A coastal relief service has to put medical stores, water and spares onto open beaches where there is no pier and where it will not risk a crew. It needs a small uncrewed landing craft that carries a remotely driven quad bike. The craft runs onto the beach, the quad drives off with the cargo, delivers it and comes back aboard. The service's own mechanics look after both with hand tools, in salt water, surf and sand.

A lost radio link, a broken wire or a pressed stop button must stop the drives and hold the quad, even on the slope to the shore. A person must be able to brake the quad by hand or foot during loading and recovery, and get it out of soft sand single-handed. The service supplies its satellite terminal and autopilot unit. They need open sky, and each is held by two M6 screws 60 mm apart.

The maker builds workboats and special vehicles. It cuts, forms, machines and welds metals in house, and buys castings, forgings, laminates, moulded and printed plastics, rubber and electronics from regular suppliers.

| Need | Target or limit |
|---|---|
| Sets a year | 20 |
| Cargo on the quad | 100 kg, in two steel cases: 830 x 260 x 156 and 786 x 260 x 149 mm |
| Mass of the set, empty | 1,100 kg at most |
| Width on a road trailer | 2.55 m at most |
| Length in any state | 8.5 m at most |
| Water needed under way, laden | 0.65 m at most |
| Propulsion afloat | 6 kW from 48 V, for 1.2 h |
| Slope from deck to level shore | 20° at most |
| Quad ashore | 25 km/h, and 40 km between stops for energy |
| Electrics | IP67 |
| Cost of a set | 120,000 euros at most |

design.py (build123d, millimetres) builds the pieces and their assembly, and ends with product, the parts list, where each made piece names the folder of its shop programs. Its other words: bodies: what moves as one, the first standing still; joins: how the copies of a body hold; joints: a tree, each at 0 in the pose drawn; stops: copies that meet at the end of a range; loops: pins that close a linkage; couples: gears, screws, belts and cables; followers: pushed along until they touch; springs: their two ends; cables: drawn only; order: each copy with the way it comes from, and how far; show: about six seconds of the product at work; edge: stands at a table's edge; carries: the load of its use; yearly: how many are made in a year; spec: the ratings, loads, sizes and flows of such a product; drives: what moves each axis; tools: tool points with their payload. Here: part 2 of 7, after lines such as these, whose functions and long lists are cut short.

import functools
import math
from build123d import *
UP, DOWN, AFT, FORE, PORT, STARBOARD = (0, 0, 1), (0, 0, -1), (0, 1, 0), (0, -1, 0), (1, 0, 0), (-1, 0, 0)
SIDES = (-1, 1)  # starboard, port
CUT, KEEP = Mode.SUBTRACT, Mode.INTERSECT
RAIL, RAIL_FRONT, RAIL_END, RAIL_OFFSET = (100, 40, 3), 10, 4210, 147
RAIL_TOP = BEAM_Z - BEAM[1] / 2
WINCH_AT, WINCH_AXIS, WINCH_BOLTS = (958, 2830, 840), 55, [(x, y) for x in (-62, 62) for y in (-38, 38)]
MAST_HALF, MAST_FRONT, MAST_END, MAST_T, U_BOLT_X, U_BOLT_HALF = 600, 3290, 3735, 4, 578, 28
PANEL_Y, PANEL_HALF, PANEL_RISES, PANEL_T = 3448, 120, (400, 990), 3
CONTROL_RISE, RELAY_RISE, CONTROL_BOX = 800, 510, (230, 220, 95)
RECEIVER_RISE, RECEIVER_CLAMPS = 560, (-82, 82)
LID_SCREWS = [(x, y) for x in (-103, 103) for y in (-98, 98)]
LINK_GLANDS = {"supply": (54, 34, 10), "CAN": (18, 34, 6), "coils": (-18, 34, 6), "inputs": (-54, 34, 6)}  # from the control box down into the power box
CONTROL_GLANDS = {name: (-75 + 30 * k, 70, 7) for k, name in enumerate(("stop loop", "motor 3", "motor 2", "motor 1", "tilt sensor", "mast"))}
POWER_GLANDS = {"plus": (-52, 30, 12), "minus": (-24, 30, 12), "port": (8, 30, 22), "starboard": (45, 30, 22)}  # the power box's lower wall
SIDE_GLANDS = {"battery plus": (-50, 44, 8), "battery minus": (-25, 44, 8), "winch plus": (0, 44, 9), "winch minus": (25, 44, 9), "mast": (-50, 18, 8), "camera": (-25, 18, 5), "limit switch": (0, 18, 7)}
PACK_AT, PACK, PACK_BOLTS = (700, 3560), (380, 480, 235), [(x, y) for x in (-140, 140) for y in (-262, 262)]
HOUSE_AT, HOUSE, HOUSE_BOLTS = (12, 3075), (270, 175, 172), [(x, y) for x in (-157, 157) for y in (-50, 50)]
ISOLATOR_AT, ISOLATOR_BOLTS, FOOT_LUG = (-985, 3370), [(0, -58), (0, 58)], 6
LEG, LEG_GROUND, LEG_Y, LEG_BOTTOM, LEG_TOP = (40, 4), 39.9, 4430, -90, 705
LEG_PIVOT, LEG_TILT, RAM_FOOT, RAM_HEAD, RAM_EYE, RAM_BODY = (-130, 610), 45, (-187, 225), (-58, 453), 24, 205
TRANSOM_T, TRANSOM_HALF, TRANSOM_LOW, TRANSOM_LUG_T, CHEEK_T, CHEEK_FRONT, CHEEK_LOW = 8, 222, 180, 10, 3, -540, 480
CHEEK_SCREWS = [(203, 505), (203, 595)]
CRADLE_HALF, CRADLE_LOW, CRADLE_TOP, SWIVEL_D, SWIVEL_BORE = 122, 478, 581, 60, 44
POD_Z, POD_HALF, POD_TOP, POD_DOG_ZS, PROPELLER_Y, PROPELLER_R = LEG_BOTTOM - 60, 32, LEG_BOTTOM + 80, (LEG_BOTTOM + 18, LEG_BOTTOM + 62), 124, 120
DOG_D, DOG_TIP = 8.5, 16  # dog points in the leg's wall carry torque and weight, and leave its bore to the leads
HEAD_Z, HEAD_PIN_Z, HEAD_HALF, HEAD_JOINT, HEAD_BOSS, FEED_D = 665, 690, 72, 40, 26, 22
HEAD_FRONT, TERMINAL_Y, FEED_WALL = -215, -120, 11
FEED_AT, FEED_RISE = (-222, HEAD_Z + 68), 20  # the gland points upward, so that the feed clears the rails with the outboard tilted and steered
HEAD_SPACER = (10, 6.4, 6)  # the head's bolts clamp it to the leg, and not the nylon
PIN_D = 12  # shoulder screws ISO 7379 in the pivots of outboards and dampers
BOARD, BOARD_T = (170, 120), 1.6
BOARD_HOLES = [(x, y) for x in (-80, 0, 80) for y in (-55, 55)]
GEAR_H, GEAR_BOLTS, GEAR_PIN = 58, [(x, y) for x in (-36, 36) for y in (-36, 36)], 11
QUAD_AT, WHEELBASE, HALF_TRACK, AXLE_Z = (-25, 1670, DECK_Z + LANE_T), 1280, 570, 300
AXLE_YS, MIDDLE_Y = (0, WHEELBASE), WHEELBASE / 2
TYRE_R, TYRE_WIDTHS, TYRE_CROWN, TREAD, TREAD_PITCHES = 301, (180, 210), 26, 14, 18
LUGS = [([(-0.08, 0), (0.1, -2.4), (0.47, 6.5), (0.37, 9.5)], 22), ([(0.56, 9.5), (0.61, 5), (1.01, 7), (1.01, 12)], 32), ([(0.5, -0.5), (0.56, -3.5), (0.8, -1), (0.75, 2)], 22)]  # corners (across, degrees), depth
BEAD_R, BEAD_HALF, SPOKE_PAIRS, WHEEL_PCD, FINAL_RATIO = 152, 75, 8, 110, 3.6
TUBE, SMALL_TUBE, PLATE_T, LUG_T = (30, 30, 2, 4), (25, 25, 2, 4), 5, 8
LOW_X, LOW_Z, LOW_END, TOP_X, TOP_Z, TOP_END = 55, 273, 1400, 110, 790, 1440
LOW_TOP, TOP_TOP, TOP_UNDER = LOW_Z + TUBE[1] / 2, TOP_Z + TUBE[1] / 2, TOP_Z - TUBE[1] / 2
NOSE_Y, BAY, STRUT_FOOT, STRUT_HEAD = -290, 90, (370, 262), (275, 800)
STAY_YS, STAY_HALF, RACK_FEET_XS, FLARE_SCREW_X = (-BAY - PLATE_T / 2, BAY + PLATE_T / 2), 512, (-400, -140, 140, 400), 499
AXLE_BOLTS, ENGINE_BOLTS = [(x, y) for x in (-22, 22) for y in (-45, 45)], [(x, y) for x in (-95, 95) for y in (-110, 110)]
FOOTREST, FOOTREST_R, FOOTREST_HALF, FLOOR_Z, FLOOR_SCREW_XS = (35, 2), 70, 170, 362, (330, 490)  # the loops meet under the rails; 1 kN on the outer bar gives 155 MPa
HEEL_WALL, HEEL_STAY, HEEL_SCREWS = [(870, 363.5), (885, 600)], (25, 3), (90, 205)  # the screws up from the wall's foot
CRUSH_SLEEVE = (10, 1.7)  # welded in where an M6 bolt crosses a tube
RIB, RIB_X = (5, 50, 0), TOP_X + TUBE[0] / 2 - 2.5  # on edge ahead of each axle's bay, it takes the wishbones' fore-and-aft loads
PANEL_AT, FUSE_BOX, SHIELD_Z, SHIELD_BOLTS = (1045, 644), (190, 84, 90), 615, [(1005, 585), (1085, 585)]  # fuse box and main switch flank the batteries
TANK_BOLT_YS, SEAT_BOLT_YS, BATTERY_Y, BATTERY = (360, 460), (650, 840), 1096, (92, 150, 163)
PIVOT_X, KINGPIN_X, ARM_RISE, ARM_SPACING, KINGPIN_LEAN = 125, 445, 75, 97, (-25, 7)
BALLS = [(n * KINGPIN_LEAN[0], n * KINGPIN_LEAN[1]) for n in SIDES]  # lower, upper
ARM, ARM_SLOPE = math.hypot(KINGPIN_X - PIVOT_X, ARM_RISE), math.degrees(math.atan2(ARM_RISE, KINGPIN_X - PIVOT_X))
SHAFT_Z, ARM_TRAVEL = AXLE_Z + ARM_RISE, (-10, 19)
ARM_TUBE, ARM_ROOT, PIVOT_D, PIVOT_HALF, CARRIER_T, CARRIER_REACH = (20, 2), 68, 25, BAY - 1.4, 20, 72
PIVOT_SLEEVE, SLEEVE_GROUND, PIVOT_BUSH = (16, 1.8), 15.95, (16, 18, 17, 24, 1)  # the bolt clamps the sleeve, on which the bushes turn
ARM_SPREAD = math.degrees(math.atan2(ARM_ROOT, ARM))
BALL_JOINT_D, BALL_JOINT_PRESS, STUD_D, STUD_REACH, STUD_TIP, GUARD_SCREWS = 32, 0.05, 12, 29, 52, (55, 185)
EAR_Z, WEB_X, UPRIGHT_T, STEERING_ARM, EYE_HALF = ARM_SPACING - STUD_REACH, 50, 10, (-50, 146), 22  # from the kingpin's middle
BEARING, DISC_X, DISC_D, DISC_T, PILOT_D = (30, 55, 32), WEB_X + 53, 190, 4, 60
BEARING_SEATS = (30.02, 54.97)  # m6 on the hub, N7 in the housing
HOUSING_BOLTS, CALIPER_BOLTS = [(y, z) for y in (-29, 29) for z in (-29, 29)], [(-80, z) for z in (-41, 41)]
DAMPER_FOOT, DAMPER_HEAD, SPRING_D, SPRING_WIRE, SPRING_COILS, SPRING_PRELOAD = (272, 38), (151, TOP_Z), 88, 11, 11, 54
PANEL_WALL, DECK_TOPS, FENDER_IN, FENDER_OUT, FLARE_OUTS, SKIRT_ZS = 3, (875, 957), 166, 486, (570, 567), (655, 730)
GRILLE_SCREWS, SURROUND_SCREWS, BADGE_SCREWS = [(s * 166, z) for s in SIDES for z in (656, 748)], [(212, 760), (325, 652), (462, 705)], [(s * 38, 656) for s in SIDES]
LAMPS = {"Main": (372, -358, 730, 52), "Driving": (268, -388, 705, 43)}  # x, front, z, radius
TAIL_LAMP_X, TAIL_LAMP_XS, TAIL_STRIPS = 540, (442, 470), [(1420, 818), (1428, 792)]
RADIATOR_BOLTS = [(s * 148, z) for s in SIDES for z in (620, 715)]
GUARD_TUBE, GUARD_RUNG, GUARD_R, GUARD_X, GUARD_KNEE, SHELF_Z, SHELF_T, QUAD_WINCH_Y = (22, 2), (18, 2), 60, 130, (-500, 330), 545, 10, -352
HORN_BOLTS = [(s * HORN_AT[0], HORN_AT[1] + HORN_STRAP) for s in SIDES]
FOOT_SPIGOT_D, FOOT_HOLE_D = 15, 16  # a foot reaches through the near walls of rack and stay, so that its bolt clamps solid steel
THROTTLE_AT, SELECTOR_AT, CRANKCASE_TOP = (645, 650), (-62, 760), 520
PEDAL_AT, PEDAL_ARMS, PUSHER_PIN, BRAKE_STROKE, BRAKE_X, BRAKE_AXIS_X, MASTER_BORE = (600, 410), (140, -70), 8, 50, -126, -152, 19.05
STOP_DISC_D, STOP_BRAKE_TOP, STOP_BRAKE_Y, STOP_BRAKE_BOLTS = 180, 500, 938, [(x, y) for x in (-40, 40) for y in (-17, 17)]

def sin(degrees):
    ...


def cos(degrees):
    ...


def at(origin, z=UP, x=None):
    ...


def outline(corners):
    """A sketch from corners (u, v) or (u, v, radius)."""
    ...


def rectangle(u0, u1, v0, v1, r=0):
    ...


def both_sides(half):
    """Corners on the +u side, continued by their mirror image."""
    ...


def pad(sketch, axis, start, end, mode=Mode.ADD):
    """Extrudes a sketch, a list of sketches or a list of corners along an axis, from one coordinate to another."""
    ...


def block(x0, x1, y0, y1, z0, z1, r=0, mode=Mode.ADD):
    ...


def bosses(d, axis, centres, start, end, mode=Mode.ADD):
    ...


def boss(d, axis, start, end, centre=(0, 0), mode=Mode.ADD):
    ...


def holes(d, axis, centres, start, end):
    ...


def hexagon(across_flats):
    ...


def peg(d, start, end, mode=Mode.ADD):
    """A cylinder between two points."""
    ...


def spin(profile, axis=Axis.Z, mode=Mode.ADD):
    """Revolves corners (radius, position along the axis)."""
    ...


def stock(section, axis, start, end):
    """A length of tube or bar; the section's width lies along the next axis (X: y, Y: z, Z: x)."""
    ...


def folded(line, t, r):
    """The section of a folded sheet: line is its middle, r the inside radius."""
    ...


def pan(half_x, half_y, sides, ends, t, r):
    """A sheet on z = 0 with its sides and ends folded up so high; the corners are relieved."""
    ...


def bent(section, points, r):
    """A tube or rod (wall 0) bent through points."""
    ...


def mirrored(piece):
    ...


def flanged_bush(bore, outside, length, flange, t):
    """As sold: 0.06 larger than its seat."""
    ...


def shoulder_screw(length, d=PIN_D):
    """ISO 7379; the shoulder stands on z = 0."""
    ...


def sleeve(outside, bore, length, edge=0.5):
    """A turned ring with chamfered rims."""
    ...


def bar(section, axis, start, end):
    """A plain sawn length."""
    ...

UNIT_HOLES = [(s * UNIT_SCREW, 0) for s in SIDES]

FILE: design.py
def make_junction_box():
    with BuildPart() as box:
        block(-75, 75, -70, 70, 0, 88, r=10)
        block(-78, 78, -73, 73, 88, 110, r=12)
        holes(6, "Z", UNIT_HOLES, 0, 14)
    return box.part


def make_radar_pedestal():
    with BuildPart() as pedestal:
        spin([(0, 0), (58, 0), (58, 8), (47, 14), (44, 140), (58, 150), (58, 158), (0, 158)])
        bosses(26, "Z", [(62 * cos(a), 62 * sin(a)) for a in range(45, 360, 90)], 148, 158)
        holes(6, "Z", UNIT_HOLES, 0, 14)
    return pedestal.part


def make_sensor_unit():
    with BuildPart() as unit:
        block(-116, 116, -86, 86, 0, 90, r=22)
        block(-126, 126, -96, 96, 90, 104, r=28)
        block(-121, 121, -91, 91, 104, 136, r=25)
        pad([outline(rectangle(x - 2.5, x + 2.5, -94, 94)) for x in range(-88, 89, 16)], "Z", 76, 90)  # ribs under the lid's rim
        holes(6, "Z", UNIT_HOLES, 0, 14)
    return unit.part


def make_sensor_window():
    with BuildPart() as window:
        pad(rectangle(-76, 80, 34, 62, 12), "Y", -108, -86)
    return window.part


def make_gnss_puck():
    with BuildPart() as puck:
        spin([(0, 136), (28, 136), (28, 142), (42, 142), (42, 168, 14), (0, 170)])
    return puck.part


def make_radio_aerial():
    with BuildPart() as aerial:
        spin([(0, 0), (9, 0), (9, 22), (7, 26), (5.5, 198, 4), (0, 198)])
    return aerial.part


def make_box_panel():
    """x runs up the port legs, from the deck."""
    with BuildPart() as plate:
        block(*PANEL_RISES, -PANEL_HALF, PANEL_HALF, 0, PANEL_T, r=12)
        holes(6.6, "Z", [(x + dx, 0) for x in (CONTROL_RISE, RELAY_RISE) for dx, _ in UNIT_HOLES], 0, PANEL_T)
    return plate.part


def glands(table, axis, wall, bored):
    """They stand out from a wall, and are bored so far into the box."""
    way = math.copysign(1, wall)
    for u, z, d in table.values():
        pad([(u + b, z + a) for a, b in hexagon(d + 12)], axis, wall - 2 * way, wall + 5 * way)
        boss(d + 10, axis, wall, wall + 18 * way, (u, z))
        boss(d, axis, wall - bored * way, wall + 18 * way, (u, z), CUT)


def make_control_box():
    with BuildPart() as box:
        x, y, h = CONTROL_BOX[0] / 2, CONTROL_BOX[1] / 2, CONTROL_BOX[2]
        block(-x, x, -y, y, 0, h, r=10)
        block(4 - x, x - 4, 4 - y, y - 4, 4, h, r=6, mode=CUT)
        bosses(18, "Z", LID_SCREWS, 4, h)
        bosses(14, "Z", UNIT_HOLES, 4, 14)
        bosses(7, "Z", BOARD_HOLES, 4, 20)
        glands(LINK_GLANDS | CONTROL_GLANDS, "X", -x, 4)
        holes(4, "Z", LID_SCREWS, h - 16, h)
        holes(3, "Z", BOARD_HOLES, 10, 20)
        holes(6, "Z", UNIT_HOLES, 0, 12)
    return box.part


def make_control_lid():
    with BuildPart() as lid:
        x, y = CONTROL_BOX[0] / 2, CONTROL_BOX[1] / 2
        block(-x, x, -y, y, 0, 4, r=10)
        holes(4.5, "Z", LID_SCREWS, 0, 4)
        boss(22.3, "Z", 0, 4, mode=CUT)
    return lid.part


def make_relay_box():
    with BuildPart() as box:
        block(-75, 75, -70, 70, 0, 62, r=8)
        block(-77, 77, -72, 72, 62, 80, r=10)
        for table, axis, wall in ((LINK_GLANDS, "X", 75), (POWER_GLANDS, "X", -75), (SIDE_GLANDS, "Y", -70)):
            glands(table, axis, wall, 0)
        holes(6, "Z", UNIT_HOLES, 0, 14)
    return box.part


def make_stop_receiver():
    with BuildPart() as receiver:
        block(-100, 100, -36, 36, 0, MAST_T, r=6)
        block(-62, 62, -36, 36, MAST_T, 30, r=6)
        holes(6.6, "Z", [(x, s * U_BOLT_HALF) for x in RECEIVER_CLAMPS for s in SIDES], 0, MAST_T)
    return receiver.part


def make_stop_button():
    with BuildPart() as button:
        spin([(0, -13), (11, -13), (11, 0), (14.7, 0), (14.7, 11), (9, 11), (9, 20), (20, 20), (20, 39, 9), (0, 39)])
    return button.part


def make_stop_contacts():
    """Fixing ring and contacts, the same behind the recovery switches; z = 0 is the back of the panel."""
    with BuildPart() as contacts:
        boss(29, "Z", -15, 0)
        block(-10, 10, -19, 19, -43, -15)
        boss(22, "Z", -12, 0, mode=CUT)
    return contacts.part


def make_recovery_switch():
    """It springs back to its middle, and so runs a motor only while it is held."""
    with BuildPart() as switch:
        spin([(0, -13), (11, -13), (11, 0), (14.7, 0), (14.7, 11), (0, 11)])
        block(-12, 12, -4, 4, 10, 26, r=3)
    return switch.part


def make_drive_board():
    with BuildPart() as board:
        block(-BOARD[0] / 2, BOARD[0] / 2, -BOARD[1] / 2, BOARD[1] / 2, 0, BOARD_T)
        holes(3.2, "Z", BOARD_HOLES, 0, BOARD_T)
    return board.part


def make_deck_camera():
    with BuildPart() as camera:
        spin([(0, 0), (24, 0), (22, 8), (7, 12), (7, 30), (0, 30)])
        peg(11, (0, 0, 24), (26, 0, 78))
        peg(10, (0, 0, 74), (56, 0, 68))
        peg(12, (24, 0, 70), (44, 0, 190))
        pad(rectangle(12, 68, 186, 236, 7), "Y", -16, 16)
        boss(24, "Y", -22, -16, (52, 218))
    return camera.part


# ---------------------------------------------------------------- craft: supply
def lugged_case(size, bolts, r):
    with BuildPart() as case:
        block(-size[0] / 2, size[0] / 2, -size[1] / 2, size[1] / 2, 0, size[2], r=r)
        fillet(case.edges().group_by(Axis.Z)[-1], 0.6 * r)
        for x, y in bolts:
            block(x - 26, x + 26, y - 26, y + 26, 0, FOOT_LUG, r=10)
        holes(9, "Z", bolts, 0, FOOT_LUG)
    return case.part


def make_battery_pack():
    return lugged_case(PACK, PACK_BOLTS, 50)


def hood_skin(grow):
    with BuildPart() as skin:
        x, y = PACK[0] / 2 + grow, PACK[1] / 2 + grow
        loft([Pos(0, 0, z) * outline(rectangle(-x - more, x + more, -y - more, y + more, 50 + grow + more)) for z, more in ((20, 14), (PACK[2] + grow, 2))])
        fillet(skin.edges().group_by(Axis.Z)[-1], 28 + grow)
    return skin.part


def make_battery_hood():
    with BuildPart() as hood:
        add(hood_skin(1))
        add(hood_skin(0), mode=CUT)
    return hood.part


def make_winch_battery():
    with BuildPart() as battery:
        add(lugged_case(HOUSE, HOUSE_BOLTS, 10))
        pad([outline(rectangle(x - 3, x + 3, -HOUSE[1] / 2 - 4, HOUSE[1] / 2 + 4)) for x in range(-100, 101, 40)], "Z", 8, HOUSE[2] - 25)
    return battery.part


KNOB_STEM = [(0, 44), (8, 44), (8, 50), (5, 50), (5, 58)]


def make_main_switch():
    with BuildPart() as case:
        add(lugged_case((70, 76, 58), ISOLATOR_BOLTS, 8))
        spin([*KNOB_STEM, (0, 58)], mode=CUT)
    return case.part


def make_main_switch_knob():
    with BuildPart() as knob:
        spin([*KNOB_STEM, (28, 58), (28, 76, 6), (0, 76)])
        pad(rectangle(-30, 30, 70, 100, 8), "X", -7, 7)
    return knob.part


# ---------------------------------------------------------------- craft: outboards, about the leg's axis
RUDDER_DOG_Z = CRADLE_TOP + GEAR_H + GEAR_PIN
TRANSOM_FACE = RAIL_END - LEG_Y + TRANSOM_T
TRANSOM_LUG_X = CRADLE_HALF + 1.3  # in line with the rails' inner walls
RAISED = Pos(0, *LEG_PIVOT) * Rot(LEG_TILT, 0, 0) * Pos(0, *LEG_PIVOT).inverse()
RAM_WAY = (RAISED * Pos(0, *RAM_HEAD)).position - Vector(0, *RAM_FOOT)
RAM_STROKE = RAM_WAY.length - math.dist(RAM_FOOT, RAM_HEAD)
FEED_SEAT = at((0, *FEED_AT), (0, -cos(FEED_RISE), sin(FEED_RISE)), PORT)


def make_transom_bracket():
    with BuildPart() as plate:
        pad(both_sides([(TRANSOM_HALF - 50, TRANSOM_LOW, 30), (TRANSOM_HALF, CHEEK_LOW - 100, 100), (TRANSOM_HALF, RAIL_TOP, 6), (RAIL_OFFSET - RAIL[1] / 2, RAIL_TOP, 3), (112, CRADLE_TOP - 20, 20)]), "Y", TRANSOM_FACE - TRANSOM_T, TRANSOM_FACE)
        holes(4, "Y", [(s * x, z) for s in SIDES for x, z in CHEEK_SCREWS], TRANSOM_FACE - TRANSOM_T, TRANSOM_FACE)
    return plate.part


def make_port_cheek():
    """It fends the stern float's ear."""
    with BuildPart() as cheek:
        x, y, top = TRANSOM_HALF + 7, TRANSOM_FACE + CHEEK_T / 2, RAIL_TOP - 2
        pad(folded([(x, CHEEK_FRONT), (x, y), (x - 42, y)], CHEEK_T, 4), "Z", CHEEK_LOW, top)
        pad([(CHEEK_FRONT, CHEEK_LOW, 120), (0, CHEEK_LOW), (0, top), (CHEEK_FRONT, top, 8)], "X", 0, 2 * x, KEEP)
        holes(5.2, "Y", CHEEK_SCREWS, TRANSOM_FACE, TRANSOM_FACE + CHEEK_T)
    return cheek.part


def make_starboard_cheek():
    return mirrored(make_port_cheek())


def make_transom_lug():
    with BuildPart() as lug:
        y, z = LEG_PIVOT
        pad([(TRANSOM_FACE, TRANSOM_LOW + 10), (TRANSOM_FACE + 30, TRANSOM_LOW + 10, 10), (y + 24, z - 70, 60), (y + 24, z + 28, 23), (TRANSOM_FACE, z - 5)], "X", 0, TRANSOM_LUG_T)
        holes(PIN_D + 2, "X", [LEG_PIVOT], 0, TRANSOM_LUG_T)
    return lug.part


def make_tilt_bush():
    return flanged_bush(PIN_D, PIN_D + 2, 10, 20, 1)


def make_tilt_cradle():
    with BuildPart() as cradle:
        x, low, (y, z) = CRADLE_HALF - TRANSOM_T / 2, CRADLE_LOW + TRANSOM_T / 2, LEG_PIVOT
        pad(folded(both_sides([(x, z + 26), (x, low)]), TRANSOM_T, 14), "Y", y - 40, 60)
        pad([(-90, CRADLE_LOW), (60, CRADLE_LOW), (60, CRADLE_TOP), (-50, CRADLE_TOP, 20), (y + 10, z + 26, 24), (y - 40, z + 26, 22), (-90, CRADLE_LOW + 40, 20)], "X", -CRADLE_HALF, CRADLE_HALF, KEEP)
        boss(SWIVEL_D + 0.4, "Z", CRADLE_LOW, CRADLE_TOP, mode=CUT)
        holes(PIN_D, "X", [LEG_PIVOT], -CRADLE_HALF, CRADLE_HALF)
    return cradle.part


def make_transom_shelf():
    """The top of the cradle, on which the rudder gear stands."""
    with BuildPart() as shelf:
        block(TRANSOM_T - CRADLE_HALF, CRADLE_HALF - TRANSOM_T, -60, 60, CRADLE_TOP - TRANSOM_T, CRADLE_TOP, r=4)
        boss(SWIVEL_D + 0.4, "Z", CRADLE_LOW, CRADLE_TOP, mode=CUT)
        holes(9, "Z", GEAR_BOLTS, CRADLE_LOW, CRADLE_TOP)
    return shelf.part


def make_ram_lug():
    """About its pin; it stands on the plate at -x."""
    with BuildPart() as lug:
        root = RAM_HEAD[1] - CRADLE_LOW
        pad([(root, -22), (15, -14, 13), (15, 14, 13), (root, 22)], "Z", 0, TRANSOM_T)
        boss(PIN_D, "Z", 0, TRANSOM_T, mode=CUT)
    return lug.part


def ram_eye(z):
    boss(30, "X", 0.25 - RAM_EYE / 2, RAM_EYE / 2 - 0.25, (0, z))
    boss(PIN_D + 0.05, "X", -RAM_EYE, RAM_EYE, (0, z), CUT)


def make_tilt_ram():
    """z runs from its foot to its head."""
    with BuildPart() as ram:
        gland, bottom = RAM_BODY - 15, RAM_BODY - 30 - RAM_STROKE
        block(-11, 11, -11, 11, 0, 36, r=3)
        boss(44, "Z", 34, RAM_BODY)
        block(0, 78, -20, 26, 44, 84, r=8)  # pump and valves
        spin([(0, 84), (27, 84), (27, 180, 8), (0, 180)], Axis((52, 0, 0), UP))  # motor
        spin([(0, bottom), (16.05, bottom), (16.05, gland), (8.05, gland), (8.05, RAM_BODY), (0, RAM_BODY)], mode=CUT)
        ram_eye(0)
    return ram.part


def make_tilt_rod():
    with BuildPart() as rod:
        spin([(0, RAM_BODY - 30), (16, RAM_BODY - 30), (16, RAM_BODY - 15), (8, RAM_BODY - 15), (8, RAM_WAY.length), (0, RAM_WAY.length)])
        ram_eye(RAM_WAY.length)
    return rod.part


def make_pivot_screw():
    return shoulder_screw(20)


def make_ram_screw():
    return shoulder_screw(RAM_EYE + 2 * TRANSOM_T)


def make_swivel_tube():
    return sleeve(SWIVEL_D, SWIVEL_BORE, CRADLE_TOP - CRADLE_LOW + 6, 1)


def make_swivel_bush():
    return flanged_bush(40, SWIVEL_BORE, 30, 52, 2)


def make_outboard_leg():
    with BuildPart() as leg:
        boss(LEG_GROUND, "Z", LEG_BOTTOM, LEG_TOP)
        boss(LEG[0] - 2 * LEG[1], "Z", LEG_BOTTOM, LEG_TOP, mode=CUT)
        holes(DOG_D, "X", [(0, z) for z in (*POD_DOG_ZS, RUDDER_DOG_Z)], -LEG[0], LEG[0])
        holes(6, "X", [(0, HEAD_PIN_Z)], -LEG[0], LEG[0])
    return leg.part


def make_dog_screw():
    with BuildPart() as screw:
        r = DOG_D / 2 - 0.03
        spin([(0, 0), (r - 0.4, 0), (r, 0.4), (r, 6), (6, 6), (6, 20), (0, 20)])
        pad(hexagon(6), "Z", 14, 20, CUT)
    return screw.part


def worm_gear(motor_length):
    with BuildPart() as gear:
        block(-50, 50, -50, 50, 0, GEAR_H, r=16)
        spin([(0, motor_length), (28, motor_length, 8), (28, math.copysign(40, motor_length)), (0, math.copysign(40, motor_length))], Axis((32, 0, 30), AFT))
        boss(56.2, "Z", 0, GEAR_H, mode=CUT)
        boss(72, "Z", 15, GEAR_H - 15, mode=CUT)
        boss(64, "Z", 0, 7, mode=CUT)
        holes(8, "Z", GEAR_BOLTS, 0, 18)
    return gear.part


def worm_output(bore, hub_r, pin_d):
    with BuildPart() as output:
        low, high, top = 15.1, GEAR_H - 15.1, GEAR_H + 2 * GEAR_PIN
        spin([(bore / 2, low - 7), (28, low - 7), (28, low), (35.8, low), (35.8, high), (28, high), (28, top), (bore / 2, top)])
        stock((2 * hub_r, hub_r - bore / 2), "Z", GEAR_H + 1, top)
        for s in SIDES:
            block(s * (hub_r - 2), s * (hub_r + 2), -20, 20, GEAR_H + 1, top, mode=CUT)
        holes(pin_d, "X", [(0, GEAR_H + GEAR_PIN)], -hub_r, hub_r)
    return output.part


def make_rudder_gear():
    return worm_gear(-175)


def make_rudder_output():
    return worm_output(LEG[0], POD_HALF + 2, 12)


def make_pod_motor():
    with BuildPart() as pod:
        axis, heel = Axis((0, 0, POD_Z), AFT), POD_Z - PROPELLER_R - 5
        spin([(0, -100), (55, -100), (55, 100, 40), (38, PROPELLER_Y - 2), (0, PROPELLER_Y - 2)], axis)
        block(-POD_HALF, POD_HALF, -44, 44, POD_Z + 5, POD_TOP, r=22)
        pad([(-60, POD_Z - 40), (50, heel, 6), (100, heel, 6), (100, POD_Z - 40)], "X", -4, 4)  # skeg
        spin([(0, LEG_BOTTOM), (LEG[0] / 2, LEG_BOTTOM), (LEG[0] / 2, POD_TOP - 1), (LEG[0] / 2 + 1, POD_TOP), (0, POD_TOP)], mode=CUT)
        holes(12, "X", [(0, z) for z in POD_DOG_ZS], -POD_HALF, POD_HALF)
        spin([(0, -90), (40.2, -90), (40.2, 60.2), (8.05, 60.2), (8.05, PROPELLER_Y), (0, PROPELLER_Y)], axis, CUT)
    return pod.part


def make_pod_rotor():
    with BuildPart() as rotor:
        spin([(0, -89.8), (40, -89.8), (40, 60), (8, 60), (8, PROPELLER_Y), (6, PROPELLER_Y), (6, PROPELLER_Y + 78), (0, PROPELLER_Y + 78)], Axis((0, 0, POD_Z), AFT))
        pad([(u, POD_Z + v) for u, v in hexagon(13)], "Y", PROPELLER_Y, PROPELLER_Y + 50)  # splines
    return rotor.part

def make_propeller():
    with BuildPart() as propeller:
        spin([(0, 0), (37, 0), (33, 40), (20, 60), (0, 60)])
        stations = ((0.15, 22, 7, 52), (0.4, 34, 4, 40), (0.7, 42, 3, 27), (0.9, 30, 2.2, 21), (1, 9, 1.5, 19))  # radius, half chord, half thickness, pitch angle
        blade = Solid.make_loft([Wire.make_ellipse(c, t, Plane((f * PROPELLER_R, 0, 28), (0, cos(a), sin(a)), PORT)) for f, c, t, a in stations])
        add([blade.rotate(Axis.Z, a) for a in (0, 120, 240)])
        pad(hexagon(13), "Z", 0, 51, CUT)
        boss(12.4, "Z", 0, 60, mode=CUT)
    return propeller.part


def on_feed(out):
    """A point on the gland's axis, so far out from its seat."""
    return (FEED_SEAT * Pos(0, 0, out)).position


def make_head_cowl():
    with BuildPart() as cowl:
        pad([(HEAD_FRONT, HEAD_Z, 8), (HEAD_JOINT, HEAD_Z), (HEAD_JOINT, HEAD_Z + 112), (-205, HEAD_Z + 108, 20)], "X", -HEAD_HALF, HEAD_HALF)
        chamfer(cowl.edges().filter_by_position(Axis.Y, -220, HEAD_JOINT - 1).filter_by(lambda e: abs(e.center().X) > HEAD_HALF - 1), 5)
        block(-HEAD_HALF, HEAD_HALF, HEAD_FRONT, -HEAD_FRONT, HEAD_Z, HEAD_Z + 120, r=28, mode=KEEP)  # its nose swings between the rails
        peg(62, on_feed(0), on_feed(-40))
        block(6 - HEAD_HALF, HEAD_HALF - 6, -195, HEAD_JOINT, HEAD_Z + 5, HEAD_Z + 101, mode=CUT)
        block(-HEAD_BOSS, HEAD_BOSS, -30, 30, HEAD_Z, LEG_TOP + 4, r=8)
        boss(LEG_GROUND + 0.3, "Z", HEAD_Z, LEG_TOP, mode=CUT)
        boss(30, "Z", HEAD_Z, LEG_TOP + 4, mode=CUT)
        holes(HEAD_SPACER[0] + 0.2, "X", [(0, HEAD_PIN_Z)], -30, 30)
        for s in SIDES:
            holes(22, "X", [(0, HEAD_PIN_Z)], s * 30, s * HEAD_HALF)  # for the socket spanner
            boss(12, "X", s * (HEAD_HALF - 13), s * (HEAD_HALF - 5), (HEAD_JOINT - 10, HEAD_Z + 70))
            holes(4, "X", [(HEAD_JOINT - 10, HEAD_Z + 70)], s * 55, s * HEAD_HALF)
        holes(6.6, "Z", [(x, TERMINAL_Y) for x, _ in UNIT_HOLES], HEAD_Z, HEAD_Z + 5)
        peg(32.5, on_feed(0), on_feed(-FEED_WALL), CUT)
        peg(56, on_feed(-FEED_WALL), on_feed(-42), CUT)  # for the gland's nut
        block(-36, 36, HEAD_JOINT - 50, HEAD_JOINT - 36, HEAD_Z + 106, HEAD_Z + 115, r=5, mode=CUT)  # finger slot
    return cowl.part


def make_head_cap():
    with BuildPart() as cap:
        wide = HEAD_HALF + 4.3
        pad([(HEAD_JOINT - 22, HEAD_Z + 42), (HEAD_JOINT + 1, HEAD_Z + 42), (HEAD_JOINT + 1, HEAD_Z - 14), (125, HEAD_Z - 14, 10), (200, HEAD_Z + 75, 10), (200, HEAD_Z + 117, 10), (HEAD_JOINT - 22, HEAD_Z + 117)], "X", -wide, wide)
        block(-HEAD_HALF - 0.1, HEAD_HALF + 0.1, HEAD_JOINT - 22, HEAD_JOINT, HEAD_Z, HEAD_Z + 112.3, mode=CUT)
        block(8 - HEAD_HALF, HEAD_HALF - 8, HEAD_JOINT, 118, HEAD_Z - 6, HEAD_Z + 106, mode=CUT)
        block(14 - HEAD_HALF, HEAD_HALF - 14, 126, 178, HEAD_Z - 14, HEAD_Z + 117, r=10, mode=CUT)  # carrying handle
        for s in SIDES:
            pad([(62, HEAD_Z + 14, 6), (115, HEAD_Z + 14, 6), (172, HEAD_Z + 92, 6), (62, HEAD_Z + 92, 6)], "X", s * (wide - 6), s * wide, CUT)  # sunk panel
            holes(5.2, "X", [(HEAD_JOINT - 10, HEAD_Z + 70)], s * 60, s * wide)
    return cap.part


def make_motor_controller():
    """The pod's nose: its 90 W pass through 0.03 m2 of wetted aluminium."""
    with BuildPart() as controller:
        spin([(0, -190), (55, -175, 50), (55, -100), (0, -100)], Axis((0, 0, POD_Z), AFT))
    return controller.part


def make_terminal_block():
    with BuildPart() as terminals:
        block(-45, 45, -22, 22, 0, 22, r=5)
        bosses(18, "Z", [(s * 14, 0) for s in SIDES], 22, 40)  # sealed plugs
        block(-1.5, 1.5, -20, 20, 22, 44)
        holes(6, "Z", UNIT_HOLES, 0, 14)
    return terminals.part


def make_feed_gland():
    with BuildPart() as part:
        spin([(0, -18), (16, -18), (16, 0), (19, 0), (19, 32, 7), (0, 32)])
        pad(hexagon(40), "Z", 0, 6)
        boss(FEED_D, "Z", -18, 32, mode=CUT)
    return part.part


def make_gland_nut():
    with BuildPart() as nut:
        pad(hexagon(41), "Z", 0, 7)
        boss(32, "Z", 0, 7, mode=CUT)
    return nut.part


def make_head_spacer():
    return sleeve(*HEAD_SPACER, 0.2)


# ---------------------------------------------------------------- quad: frame
NOSE_BACK = NOSE_Y + PLATE_T
PIVOTS = [(PIVOT_X + x, SHAFT_Z + n * ARM_SPACING) for (x, _), n in zip(BALLS, SIDES)]
LOW_UNDER, BAY_FACE, SHELF_HALF = LOW_Z - TUBE[1] / 2, -BAY - PLATE_T, RIB_X - PLATE_T / 2
STAY_ZS = [top - PANEL_WALL - SMALL_TUBE[1] / 2 for top in DECK_TOPS]
STRUT = Vector(0, *STRUT_HEAD) - Vector(0, *STRUT_FOOT)
SILENCER_Z, SILENCER_BOLTS, HEADER_END, SLIP_JOINT = 570, [(s * 22, 745) for s in SIDES], 900, 35


def make_lower_frame_rail():
    return bar(TUBE, "Y", NOSE_BACK, LOW_END)


def make_upper_frame_rail():
    with BuildPart() as part:
        stock(TUBE, "Y", NOSE_BACK, TOP_END)
        holes(CRUSH_SLEEVE[0], "Z", [(0, y) for y in (*TANK_BOLT_YS, *SEAT_BOLT_YS)], -TUBE[1], TUBE[1])
        holes(4, "Z", [(0, BATTERY_Y)], 0, TUBE[1])
    return part.part


def make_rail_sleeve():
    return bar(CRUSH_SLEEVE, "Z", -TUBE[1] / 2, TUBE[1] / 2)


def make_stay_sleeve():
    return bar(CRUSH_SLEEVE, "Z", -SMALL_TUBE[0] / 2, SMALL_TUBE[0] / 2)


def bulkhead(axle):
    with BuildPart() as plate:
        low, top = LOW_UNDER, STAY_ZS[axle] - SMALL_TUBE[1] / 2
        inner, notch, edge, ear = LOW_X + TUBE[0] / 2, TOP_X - TUBE[0] / 2, TOP_X + TUBE[0] / 2, PIVOTS[0][0] + 22
        pad(both_sides([(0, 720), (inner, 720, 30), (inner, low), (ear, low, 10), (ear, 300, 15), (edge, 400, 60), (edge, TOP_UNDER), (notch, TOP_UNDER), (notch, TOP_TOP), (edge, TOP_TOP), (edge, top)]), "Y", -PLATE_T / 2, PLATE_T / 2)
        holes(12.2, "Y", [(s * x, z) for s in SIDES for x, z in PIVOTS], -PLATE_T, PLATE_T)
        holes(22, "Y", [(s * 97, z) for s in SIDES for z in (560, 680)], -PLATE_T, PLATE_T)
        holes(50, "Y", [(s * 45, top - 55) for s in SIDES], -PLATE_T, PLATE_T)  # cable ways
        if axle:
            holes(9, "Y", SILENCER_BOLTS, -PLATE_T, PLATE_T)
    return plate.part


def make_front_bulkhead():
    return bulkhead(0)


def make_rear_bulkhead():
    return bulkhead(1)


def make_pivot_gusset():
    with BuildPart() as gusset:
        x, y = LOW_X + TUBE[0] / 2, BAY_FACE
        pad([(x, y), (x + 90, y), (x + 90, y - 20, 10), (x + 60, y - 85, 20), (x + 15, y - 120, 10), (x, y - 120)], "Z", -PLATE_T / 2, PLATE_T / 2)
    return gusset.part


def make_bulkhead_rib():
    return bar(RIB, "Z", LOW_UNDER + PLATE_T, TOP_UNDER)


WEB_WAYS = {"lamps": (-122, 745), "brake": (-122, 560), "winch": (-200, 490)}


def make_nose_web():
    """The front bay's rib. It reaches forward to the winch's shelf and leads its pull into the rails"""
    with BuildPart() as web:
        low, shelf = LOW_UNDER + PLATE_T, SHELF_Z + SHELF_T
        pad([(BAY_FACE, low), (BAY_FACE, TOP_UNDER), (BAY_FACE - RIB[1], TOP_UNDER), (-167, shelf, 20), (NOSE_BACK, shelf), (NOSE_BACK, 440), (-165, low)], "X", -PLATE_T / 2, PLATE_T / 2)
        holes(20, "X", [WEB_WAYS["lamps"], WEB_WAYS["brake"]], -PLATE_T, PLATE_T)
        holes(32, "X", [WEB_WAYS["winch"]], -PLATE_T, PLATE_T)
    return web.part


def make_switch_panel():
    with BuildPart() as plate:
        y, z = PANEL_AT
        pad([(y - 60, TOP_UNDER), (y - 60, z - 88, 15), (WHEELBASE + BAY_FACE - RIB[1], z - 88), (WHEELBASE + BAY_FACE - RIB[1], TOP_UNDER)], "X", -PLATE_T / 2, PLATE_T / 2)
        holes(8, "X", [(y, z + dz) for _, dz in ISOLATOR_BOLTS], -PLATE_T, PLATE_T)
        holes(6.6, "X", SHIELD_BOLTS, -PLATE_T, PLATE_T)
    return plate.part


def make_fuse_box():
    with BuildPart() as box:
        x, y, h = FUSE_BOX[0] / 2, FUSE_BOX[1] / 2, FUSE_BOX[2]
        add(lugged_case(FUSE_BOX, ISOLATOR_BOLTS, 8))
        block(-x - 2, x + 2, -y - 2, y + 2, h - 22, h - 16, r=10)  # the lid's rim
        for s in SIDES:
            boss(34, "X", s * x, s * (x + 16), (-16, 45))  # glands
            boss(22, "X", s * x, s * (x + 16), (20, 45))
    return box.part


def make_heat_shield():
    """Bright sheet between exhaust and batteries, with 25 of air on each side"""
    with BuildPart() as shield:
        x = RIB_X - PLATE_T / 2 - 0.5
        pad(folded(both_sides([(x, SHIELD_Z - 45), (x, SHIELD_Z)]), 1, 2), "Y", 992, WHEELBASE + BAY_FACE - 3)
        holes(6.6, "X", SHIELD_BOLTS, -RIB_X, RIB_X)
        holes(10, "X", [(PANEL_AT[0], PANEL_AT[1] + ISOLATOR_BOLTS[0][1])], -RIB_X, RIB_X)
    return shield.part


def make_frame_strut():
    return bar(SMALL_TUBE, "Z", 0, round(STRUT.length))


def body_stay(lamps):
    with BuildPart() as stay:
        stock(SMALL_TUBE, "X", -STAY_HALF, STAY_HALF)
        holes(9, "Z", [(x, 0) for x in RACK_FEET_XS], -SMALL_TUBE[1], 0)
        holes(FOOT_HOLE_D, "Z", [(x, 0) for x in RACK_FEET_XS], 0, SMALL_TUBE[1])
        holes(4, "Z", [(s * FLARE_SCREW_X, 0) for s in SIDES], 0, SMALL_TUBE[1])
        if lamps:
            holes(CRUSH_SLEEVE[0], "Y", [(s * x, 0) for s in SIDES for x in TAIL_LAMP_XS], -SMALL_TUBE[0], SMALL_TUBE[0])
    return stay.part


def make_body_stay():
    return body_stay(False)


def make_tail_stay():
    return body_stay(True)


def make_nose_plate():
    with BuildPart() as plate:
        pad(both_sides([(70, LOW_Z - 15, 10), (145, 300, 20), (145, 545, 30), (200, 590, 20), (200, 628, 10), (340, 634, 40), (478, 690, 15), (478, 775, 15), (200, 782, 40), (125, TOP_TOP, 10)]), "Y", NOSE_Y, NOSE_BACK)
        pad([outline(rectangle(-125, 125, 612, 760, 15)), outline(rectangle(-110, 110, 360, 520, 25))], "Y", NOSE_Y, NOSE_BACK, CUT)
        holes(5.2, "Y", GRILLE_SCREWS + [(s * x, z) for s in SIDES for x, z in SURROUND_SCREWS], NOSE_Y, NOSE_BACK)
        holes(6.6, "Y", RADIATOR_BOLTS, NOSE_Y, NOSE_BACK)
        holes(9, "Y", [(s * x, z) for s in SIDES for x, _, z, _ in LAMPS.values()], NOSE_Y, NOSE_BACK)
        holes(18, "Y", [(s * 318, 752) for s in SIDES], NOSE_Y, NOSE_BACK)  # lamp leads
        block(-SHELF_HALF - 0.3, SHELF_HALF + 0.3, NOSE_Y, NOSE_BACK, SHELF_Z, SHELF_Z + SHELF_T + 0.3, mode=CUT)
        holes(6, "Y", HORN_BOLTS, NOSE_Y, NOSE_BACK)
    return plate.part


def mounting_plate(half_x, half_y, bolts, d):
    with BuildPart() as plate:
        block(-half_x, half_x, -half_y, half_y, 0, PLATE_T, r=6)
        holes(d, "Z", bolts, 0, PLATE_T)
    return plate.part


def make_axle_plate():
    return mounting_plate(66, BAY - 10, AXLE_BOLTS, 11)


def make_engine_plate():
    return mounting_plate(-BRAKE_X - 6, 210, ENGINE_BOLTS, 11)


def make_winch_shelf():
    """It passes through the nose plate and is welded between the webs; the winch's 11 kN bend it with 165 MPa."""
    with BuildPart() as shelf:
        pad(both_sides([(82, -62, 6), (SHELF_HALF, 35, 30), (SHELF_HALF, 165)]), "Z", 0, SHELF_T)
        holes(9, "Z", WINCH_BOLTS, 0, SHELF_T)
    return shelf.part


def make_stop_brake_plate():
    return mounting_plate(TOP_X - TUBE[0] / 2 - SMALL_TUBE[0], 35, STOP_BRAKE_BOLTS, 9)


FOOTREST_Z = FLOOR_Z - FOOTREST[0] / 2
FOOTREST_SIDE = [(0, LOW_UNDER - FOOTREST[0] / 2), (120, LOW_UNDER - FOOTREST[0] / 2), (250, FOOTREST_Z), (570, FOOTREST_Z)]
FOOTREST_PATH = [(x, s * FOOTREST_HALF, z) for s in SIDES for x, z in FOOTREST_SIDE[::-s]]
HEEL = at((0, *HEEL_WALL[0]), Vector(PORT).cross(Vector(0, *HEEL_WALL[1]) - Vector(0, *HEEL_WALL[0])), PORT)  # in the footwell's rear wall: y up it, z ahead


def make_footrest():
    with BuildPart() as loop:
        bent(FOOTREST, FOOTREST_PATH, FOOTREST_R)
        holes(4, "Z", [(x, s * FOOTREST_HALF) for x in FLOOR_SCREW_XS for s in SIDES], FOOTREST_Z, FLOOR_Z + 1)
    return loop.part


def make_heel_stay():
    with BuildPart() as stay:
        width, t = HEEL_STAY
        knee, top = ((HEEL * Pos(0, y, -(PANEL_WALL + t) / 2)).position for y in (FOOTREST_Z - HEEL_WALL[0][1], HEEL_SCREWS[1] + 15))
        pad(folded([(MIDDLE_Y + FOOTREST_HALF + FOOTREST[0] / 2, knee.Z), (knee.Y, knee.Z), (top.Y, top.Z)], t, 4), "X", -width / 2, width / 2)
        for y in HEEL_SCREWS:
            peg(6.6, *((HEEL * Pos(0, y, z)).position for z in (0, -10)), CUT)
    return stay.part


def make_damper_bracket():
    with BuildPart() as lug:
        root = TOP_X + TUBE[0] / 2 - DAMPER_HEAD[0]
        pad([(root, -14), (14, -14, 13.5), (14, 14, 13.5), (root, 14)], "Y", -LUG_T / 2, LUG_T / 2)
        boss(PIN_D + 2, "Y", -LUG_T, LUG_T, mode=CUT)
    return lug.part


def make_toe_link_bracket():
    with BuildPart() as plate:
        x, y = PIVOT_X + STEERING_ARM[0], STEERING_ARM[1]
        pad(both_sides([(TOP_X + 12, BAY + PLATE_T), (x + 18, y - 18, 10), (x + 18, y + 20, 15)]), "Z", -LUG_T, 0)
        holes(10.2, "Z", [(s * x, y) for s in SIDES], -LUG_T, 0)
    return plate.part


def make_battery_tray():
    with BuildPart() as tray:
        pan(TOP_X - TUBE[0] / 2, BATTERY[1] / 2 + 2.5, BATTERY[2] - 2, 40, 2, 2)
    return tray.part


def make_quad_battery():
    with BuildPart() as battery:
        x, y, h = BATTERY[0] / 2, BATTERY[1] / 2, BATTERY[2]
        block(-x, x, -y, y, 0, h, r=4)
        fillet(battery.edges().group_by(Axis.Z)[0], 3)
        for s in SIDES:
            block(-x, x, s * (y - 24), s * y, h - 18, h, mode=CUT)
            block(-8, 8, s * (y - 24), s * (y - 8), h - 18, h - 4)  # terminal
    return battery.part


def make_battery_clamp():
    with BuildPart() as strap:
        block(-TOP_X - 14, TOP_X + 14, -15, 15, 0, 3, r=5)
        holes(5.2, "Z", [(s * TOP_X, 0) for s in SIDES], 0, 3)
    return strap.part


# ---------------------------------------------------------------- quad: wishbones, x along the arm from its pivot
LEG_LENGTH = math.hypot(ARM, ARM_ROOT) - CARRIER_REACH


def make_pivot_tube():
    with BuildPart() as tube:
        add(Pos(0, 0, -PIVOT_HALF) * sleeve(PIVOT_D, PIVOT_BUSH[1], 2 * PIVOT_HALF, 0.3))
    return tube.part


def make_pivot_bush():
    return flanged_bush(*PIVOT_BUSH)


def make_pivot_sleeve():
    """The bulkheads are welded with these between them."""
    with BuildPart() as part:
        boss(SLEEVE_GROUND, "Z", -BAY, BAY)
        boss(PIVOT_SLEEVE[0] - 2 * PIVOT_SLEEVE[1], "Z", -BAY, BAY, mode=CUT)
    return part.part


def arm_leg(screws):
    with BuildPart() as leg:
        stock(ARM_TUBE, "Z", 0, LEG_LENGTH)
        way = Vector(0, cos(ARM_SPREAD), sin(ARM_SPREAD)) * 20
        peg(PIVOT_D, -way, way, CUT)
        if screws:
            holes(4, "Y", [(0, z) for z in screws], -ARM_TUBE[0], 0)
    return leg.part


def make_arm_leg():
    return arm_leg(())


def make_guard_leg():
    return arm_leg(GUARD_SCREWS)


def make_ball_carrier():
    with BuildPart() as carrier:
        c, s = cos(ARM_SPREAD), sin(ARM_SPREAD)
        half = [(24, 22, 21), (-CARRIER_REACH * c + 12 * s, CARRIER_REACH * s + 12 * c), (-CARRIER_REACH / c, 0)]
        pad([*half, *((c[0], -c[1], *c[2:]) for c in reversed(half[:2]))], "Z", -CARRIER_T / 2, CARRIER_T / 2)
        boss(BALL_JOINT_D, "Z", -CARRIER_T, CARRIER_T, mode=CUT)
    return carrier.part


def make_ball_joint_socket():
    with BuildPart() as socket:
        r = (BALL_JOINT_D + BALL_JOINT_PRESS) / 2
        spin([(0, 0), (r + 3, -11), (r + 3, -CARRIER_T / 2), (r, -CARRIER_T / 2), (r, 12), (r - 3, 15), (0, 15)])
        Sphere(11.05, mode=CUT)
    return socket.part


def make_ball_joint_stud():
    """Its ground shank fills the ear's reamed hole; a spanner holds it by the collar."""
    with BuildPart() as stud:
        r, end = STUD_D / 2 - 0.01, 0.5 - STUD_REACH - UPRIGHT_T
        spin([(0, 0), (6, 0), (6, -18), (8.4, 5 - STUD_REACH), (r, 5 - STUD_REACH), (r, end), (5, end), (5, -STUD_TIP), (0, -STUD_TIP)])
        pad(hexagon(17), "Z", -STUD_REACH, 5 - STUD_REACH)
        Sphere(11)
    return stud.part


def make_arm_guard():
    """x runs along the leg, y up."""
    with BuildPart() as guard:
        pad([(26, -14, 6), (215, -14, 6), (215, 30, 8), (178, 84, 12), (36, 96, 10), (26, 70, 8)], "Z", -2, 2)
        pad([outline([(x, 24, 3.9), (x + 8, 24, 3.9), (x + 14, 76, 3.9), (x + 6, 76, 3.9)]) for x in (70, 100, 130, 155)], "Z", -2, 2, CUT)
        holes(5.2, "Z", [(x, 0) for x in GUARD_SCREWS], -2, 2)
    return guard.part


def make_damper_lug():
    with BuildPart() as lug:
        u, w = DAMPER_FOOT
        pad([(u - 12, CARRIER_T / 2), (u + 32, CARRIER_T / 2), (u + 8, w + 14, 11), (u - 14, w + 14, 13)], "Y", -LUG_T / 2, LUG_T / 2)
        boss(PIN_D + 2, "Y", -LUG_T, LUG_T, DAMPER_FOOT, CUT)
    return lug.part


def make_damper_bush():
    """As sold: 0.06 larger than its seat."""
    return sleeve(PIN_D + 2.06, PIN_D + 0.04, LUG_T, 0.3)


# ---------------------------------------------------------------- quad: coil-over, z from the upper eye to the lower
def damper_foot(lift=0):
    a = ARM_SLOPE - lift
    return Vector(PIVOTS[1][0] + DAMPER_FOOT[0] * cos(a) + DAMPER_FOOT[1] * sin(a), 0, PIVOTS[1][1] - DAMPER_FOOT[0] * sin(a) + DAMPER_FOOT[1] * cos(a))


DAMPER_EYE = Vector(DAMPER_HEAD[0], 0, DAMPER_HEAD[1])
DAMPER_LONG, DAMPER, DAMPER_SHORT = ((damper_foot(lift) - DAMPER_EYE).length for lift in (ARM_TRAVEL[0], 0, ARM_TRAVEL[1]))
DAMPER_BODY, SPRING_TOP, SPRING_SEAT, FORK_HALF = 235, 67, DAMPER - 71, 10  # the nut seats on the screw's shoulder, and leaves the fork free
PISTON = DAMPER_BODY - 8 - (DAMPER_LONG - DAMPER)


def fork(eye, way):
    pad([(-15, eye - 15 * way, 14.5), (15, eye - 15 * way, 14.5), (15, eye + 36 * way), (-15, eye + 36 * way)], "Y", -FORK_HALF, FORK_HALF)
    block(-15, 15, -LUG_T / 2 - 0.3, LUG_T / 2 + 0.3, eye - 15 * way, eye + 26 * way, mode=CUT)
    boss(PIN_D, "Y", -FORK_HALF, FORK_HALF, (0, eye), CUT)


def make_damper_body():
    with BuildPart() as body:
        fork(0, 1)
        spin([(0, 32), (20, 32), (25, 40), (25, 100), (23, 100), (23, DAMPER_BODY), (7.05, DAMPER_BODY), (7.05, DAMPER_BODY - 8), (17.1, DAMPER_BODY - 8),
              (17.1, PISTON - 12 - (DAMPER - DAMPER_SHORT)), (0, PISTON - 12 - (DAMPER - DAMPER_SHORT))])
    return body.part


def make_damper_rod():
    with BuildPart() as rod:
        fork(DAMPER, -1)
        seat = SPRING_D / 2 + 1
        spin([(0, PISTON - 12), (17, PISTON - 12), (17, PISTON), (7, PISTON), (7, SPRING_SEAT - 8), (32, SPRING_SEAT - 8), (32, SPRING_SEAT), (seat, SPRING_SEAT), (seat, SPRING_SEAT + 5), (14, DAMPER - 32), (0, DAMPER - 32)])
    return rod.part


def make_spring_collar():
    with BuildPart() as collar:
        seat = SPRING_D / 2 + 1
        spin([(25, SPRING_TOP - 10), (seat, SPRING_TOP - 10), (seat, SPRING_TOP), (32, SPRING_TOP), (32, SPRING_TOP + 8), (25, SPRING_TOP + 8)])
        holes(9, "Z", [(seat * cos(a), seat * sin(a)) for a in range(30, 360, 60)], SPRING_TOP - 10, SPRING_TOP - 2)
    return collar.part


def make_coil_spring():
    return bar((SPRING_D, SPRING_WIRE), "Z", 0, SPRING_SEAT - SPRING_TOP)


# ---------------------------------------------------------------- quad: uprights, hubs and wheels, about the kingpin's middle
WHEEL_BOLTS = [(WHEEL_PCD / 2 * cos(a), WHEEL_PCD / 2 * sin(a)) for a in range(45, 360, 90)]
BEARING_END, RIM_PAD = WEB_X + BEARING[2], KINGPIN_X + DISC_X + DISC_T - HALF_TRACK
STUB_HEX, STUB_NUT, WEB_IN = 19, DISC_X + 10, WEB_X - UPRIGHT_T


def make_upright_web():
    with BuildPart() as web:
        half = [(46, EAR_Z + 5, 8), (-48, EAR_Z + 5, 8), (-68, 54, 8), (-93, 54, 8), (-93, 28), (-68, 28, 4)]  # with two lugs for the caliper
        pad([*half, *((c[0], -c[1], *c[2:]) for c in reversed(half))], "X", WEB_IN, WEB_X)
        holes(9, "X", HOUSING_BOLTS + CALIPER_BOLTS, WEB_IN, WEB_X)
        boss(48, "X", WEB_IN, WEB_X, mode=CUT)
    return web.part


def make_upper_ear():
    """With the steering arm. Web and ears are turned over for the other hand."""
    with BuildPart() as ear:
        (x, y), (u, v) = STEERING_ARM, BALLS[1]
        pad([(WEB_IN, -42), (WEB_IN, 42), (5, 60, 30), (x + 20, y + 20, 17), (x - 18, y + 16, 17), (u - 23, v - 25, 20)], "Z", -UPRIGHT_T / 2, UPRIGHT_T / 2)
        holes(STUD_D, "Z", [BALLS[1]], -UPRIGHT_T, UPRIGHT_T)
        holes(10.2, "Z", [STEERING_ARM], -UPRIGHT_T, UPRIGHT_T)
    return ear.part


def make_lower_ear():
    with BuildPart() as ear:
        u, v = BALLS[0]
        pad([(WEB_IN, v - 32), (WEB_IN, v + 32), (u - 19, v + 19, 15), (u - 19, v - 19, 15)], "Z", -UPRIGHT_T / 2, UPRIGHT_T / 2)
        holes(STUD_D, "Z", [BALLS[0]], -UPRIGHT_T, UPRIGHT_T)
    return ear.part


def make_bearing_housing():
    with BuildPart() as housing:
        r, end = BEARING_SEATS[1] / 2, BEARING_END + 5
        spin([(r + 0.7, WEB_X), (48, WEB_X), (48, WEB_X + 14), (34, WEB_X + 14), (34, end - 1), (33, end), (24, end), (24, BEARING_END), (r, BEARING_END), (r, WEB_X + 0.7)])
        holes(8, "Z", HOUSING_BOLTS, WEB_X, WEB_X + 14)
    return housing.part


def make_bearing_outer_ring():
    return sleeve(BEARING[1], 42.2, BEARING[2])


def make_bearing_inner_ring():
    return sleeve(42, BEARING[0], BEARING[2])


def make_wheel_hub():
    with BuildPart() as hub:
        r, pilot = BEARING_SEATS[0] / 2, PILOT_D / 2
        spin([(0, WEB_X + 1), (r - 0.7, WEB_X + 1), (r, WEB_X + 1.7), (r, BEARING_END), (19, BEARING_END), (19, DISC_X - 14), (66, DISC_X - 14), (66, DISC_X), (pilot, DISC_X), (pilot, STUB_NUT - 1), (pilot - 1, STUB_NUT), (0, STUB_NUT)])
        pad(hexagon(STUB_HEX + 0.1), "Z", WEB_X, STUB_NUT, CUT)
        holes(10, "Z", WHEEL_BOLTS, DISC_X - 14, DISC_X)
    return hub.part


def make_hub_nut():
    """DIN 6923 M16: its flange spans the stub's hexagon."""
    with BuildPart() as nut:
        spin([(0, 0), (17.25, 0), (17.25, 2.4), (12, 4.7), (0, 4.7)])
        pad(hexagon(24), "Z", 0, 16)
        boss(16, "Z", 0, 16, mode=CUT)
    return nut.part


def make_brake_disc():
    with BuildPart() as part:
        boss(DISC_D, "Z", 0, DISC_T)
        boss(PILOT_D + 0.4, "Z", 0, DISC_T, mode=CUT)
        holes(10.5, "Z", WHEEL_BOLTS, 0, DISC_T)
        holes(7, "Z", [(r * cos(a + n), r * sin(a + n)) for a in range(0, 360, 30) for r, n in ((77, 0), (87, 15))], 0, DISC_T)
    return part.part


def make_caliper():
    with BuildPart() as caliper:
        pad([(-70, -27, 5), (-70, 27, 5), (-118, 27, 12), (-118, -27, 12)], "X", 0, DISC_X + 22)
        pad(rectangle(-91, -70, -51, 51, 8), "X", WEB_X, WEB_X + 14)
        pad([outline(rectangle(x, x + 5, -18, 18)) for x in (8, 20, 58, 70)], "Y", -118, -115, CUT)
        boss(12, "X", -10, 0, (-100, 0))  # hose union
        boss(DISC_D + 6, "X", DISC_X - 0.3, DISC_X + DISC_T + 0.3, mode=CUT)
        holes(8, "X", CALIPER_BOLTS, WEB_X, WEB_X + 14)
    return caliper.part


def make_rim():
    with BuildPart() as rim:
        half = [(BEAD_R, BEAD_HALF), (BEAD_R + 14, BEAD_HALF), (BEAD_R + 14, BEAD_HALF + 7, 3), (BEAD_R - 4, BEAD_HALF + 7), (BEAD_R - 9, BEAD_HALF - 10)]
        spin([*half, *((c[0], -c[1], *c[2:]) for c in reversed(half))])
        spin([(PILOT_D / 2 + 0.1, RIM_PAD), (68, RIM_PAD), (68, 30), (50, 46), (0, 50), (0, 44), (PILOT_D / 2 + 0.1, 40)])
        spokes = [Solid.make_loft([(at((r, s * y, z), PORT, UP) * outline(rectangle(-h, h, -4, 4))).outer_wire() for r, y, z, h in ((58, 7, 22, 14), (BEAD_R - 6, 20, 60, 9))]) for s in SIDES]
        add([spoke.rotate(Axis.Z, (k + 0.5) * 360 / SPOKE_PAIRS) for spoke in spokes for k in range(SPOKE_PAIRS)])
        holes(11, "Z", WHEEL_BOLTS, RIM_PAD, 60)
        holes(24, "Z", WHEEL_BOLTS, RIM_PAD + 18, 60)
    return rim.part


def tyre(width):
    """About the x axis, with chevron lugs staggered by half a pitch."""
    def spot(across, angle, sunk):
        r = TYRE_R - TYRE_CROWN * abs(across) ** 2.6 - sunk
        return across * w, r * sin(angle), r * cos(angle)

    w, pitch = width / 2, 360 / TREAD_PITCHES
    lugs = [ConvexPolyhedron([spot(u, a, sunk) for u, a in lug for sunk in (0, depth)]) for lug, depth in LUGS]
    lugs += [lug.mirror(Plane.YZ).rotate(Axis.X, pitch / 2) for lug in lugs]
    with BuildPart() as part:
        half = [(BEAD_R, BEAD_HALF), (BEAD_R + 16, BEAD_HALF), (200, w - 1, 50), (238, w - 2), *((spot(u, 0, TREAD)[2], u * w) for u in (0.9, 0.66, 0.3))]
        spin([*half, *((c[0], -c[1], *c[2:]) for c in reversed(half))], Axis.X)
        add([lug.rotate(Axis.X, k * pitch) for lug in lugs for k in range(TREAD_PITCHES)], clean=False)
    return part.part


def make_front_tyre():
    return tyre(TYRE_WIDTHS[0])


def make_rear_tyre():
    return tyre(TYRE_WIDTHS[1])


# ---------------------------------------------------------------- quad: engine and drive line
CV_R, PINION_END, ENGINE_HALF = 24, 86, 250
FLANGE_BOLTS = [(27 * cos(a), 27 * sin(a)) for a in range(45, 360, 90)]
SHAFT_LENGTH = MIDDLE_Y - ENGINE_HALF - PINION_END
ENGINE_FLANGES, FLANGE_BACK = (-ENGINE_HALF, ENGINE_HALF - DISC_T), ENGINE_HALF - 13.8  # the stop brake's disc lies on the rear one
STOP_DISC_Y = MIDDLE_Y + ENGINE_FLANGES[1]
MOUNT_Z = LOW_TOP + PLATE_T
SERVO_X, SERVO_HOLES, SERVO_FOOT = -66, [(u, v) for u in (-34.85, 14.65) for v in (-5, 5)], [(-92, THROTTLE_AT[0] + s * 24) for s in SIDES]
SELECTOR_SCREWS = [(0, s * 42) for s in SIDES]


def make_final_drive():
    with BuildPart() as housing:
        spin([(0, -62), (44, -62), (62, -34), (62, 22), (66, 22), (66, 30), (44, 62), (0, 62)], Axis.X)
        spin([(0, 0), (42, 0), (32, PINION_END - 10), (0, PINION_END - 10)], Axis.Y)
        block(-36, 36, -60, 60, MOUNT_Z - SHAFT_Z, -30, r=12)
        boss(40.2, "X", -62, 62, mode=CUT)
        boss(26.2, "Y", 0, PINION_END, mode=CUT)
        holes(10, "Z", AXLE_BOLTS, MOUNT_Z - SHAFT_Z, MOUNT_Z - SHAFT_Z + 22)
    return housing.part

def make_drive_pinion():
    with BuildPart() as pinion:
        spin([(0, 20.5), (13, 20.5), (13, PINION_END - 9.8), (36, PINION_END - 9.8), (36, PINION_END), (0, PINION_END)], Axis.Y)
        holes(8, "Y", FLANGE_BOLTS, PINION_END - 10, PINION_END)
    return pinion.part


def cv_mouth(x, way):
    """The socket of a constant-velocity joint that opens along x."""
    spin([(0, x), (45, x + way * 22), (0, x + way * 22)], Axis.X, CUT)
    with Locations((x, 0, 0)):
        Sphere(CV_R + 0.1, mode=CUT)


def make_drive_output():
    with BuildPart() as output:
        half = [(20, 62.2), (24, 62.2), (24, PIVOT_X - 40), (35, PIVOT_X - 24), (35, PIVOT_X + 10)]
        spin([(0, PIVOT_X + 10), *reversed(half), *((r, -x) for r, x in half), (0, -PIVOT_X - 10)], Axis.X)
        for s in SIDES:
            cv_mouth(s * PIVOT_X, s)
    return output.part


def make_half_shaft():
    with BuildPart() as shaft:
        boot = [(12, 0), (12, 30), *(c for k in range(4) for c in ((28 - 2 * k, 42 + 16 * k), (21 - 2 * k, 50 + 16 * k))), (12, 108)]
        spin([(0, 0), *boot, *((r, ARM - x) for r, x in reversed(boot)), (0, ARM)], Axis.X)
        with Locations((0, 0, 0), (ARM, 0, 0)):
            Sphere(CV_R)
    return shaft.part


def make_outer_joint():
    with BuildPart() as joint:
        spin([(0, -10), (33, -10), (33, 12), (19, 31), (19, WEB_X), (8, WEB_X), (8, STUB_NUT + 23), (0, STUB_NUT + 23)], Axis.X)
        pad(hexagon(STUB_HEX), "X", WEB_X, STUB_NUT - 4)  # splines
        cv_mouth(0, -1)
    return joint.part


def make_propeller_shaft():
    with BuildPart() as shaft:
        half = [(36, 0), (36, 8), (17, 8), (17, 36), (28, 44), (28, 70), (16, 82)]
        spin([(0, 0), *half, *((r, SHAFT_LENGTH - y) for r, y in reversed(half)), (0, SHAFT_LENGTH)], Axis.Y)
        for y in (0, SHAFT_LENGTH - 8):
            holes(8.4, "Y", FLANGE_BOLTS, y, y + 8)
    return shaft.part


CYLINDER = Pos(0, 560, 470) * Rot(18, 0, 0)
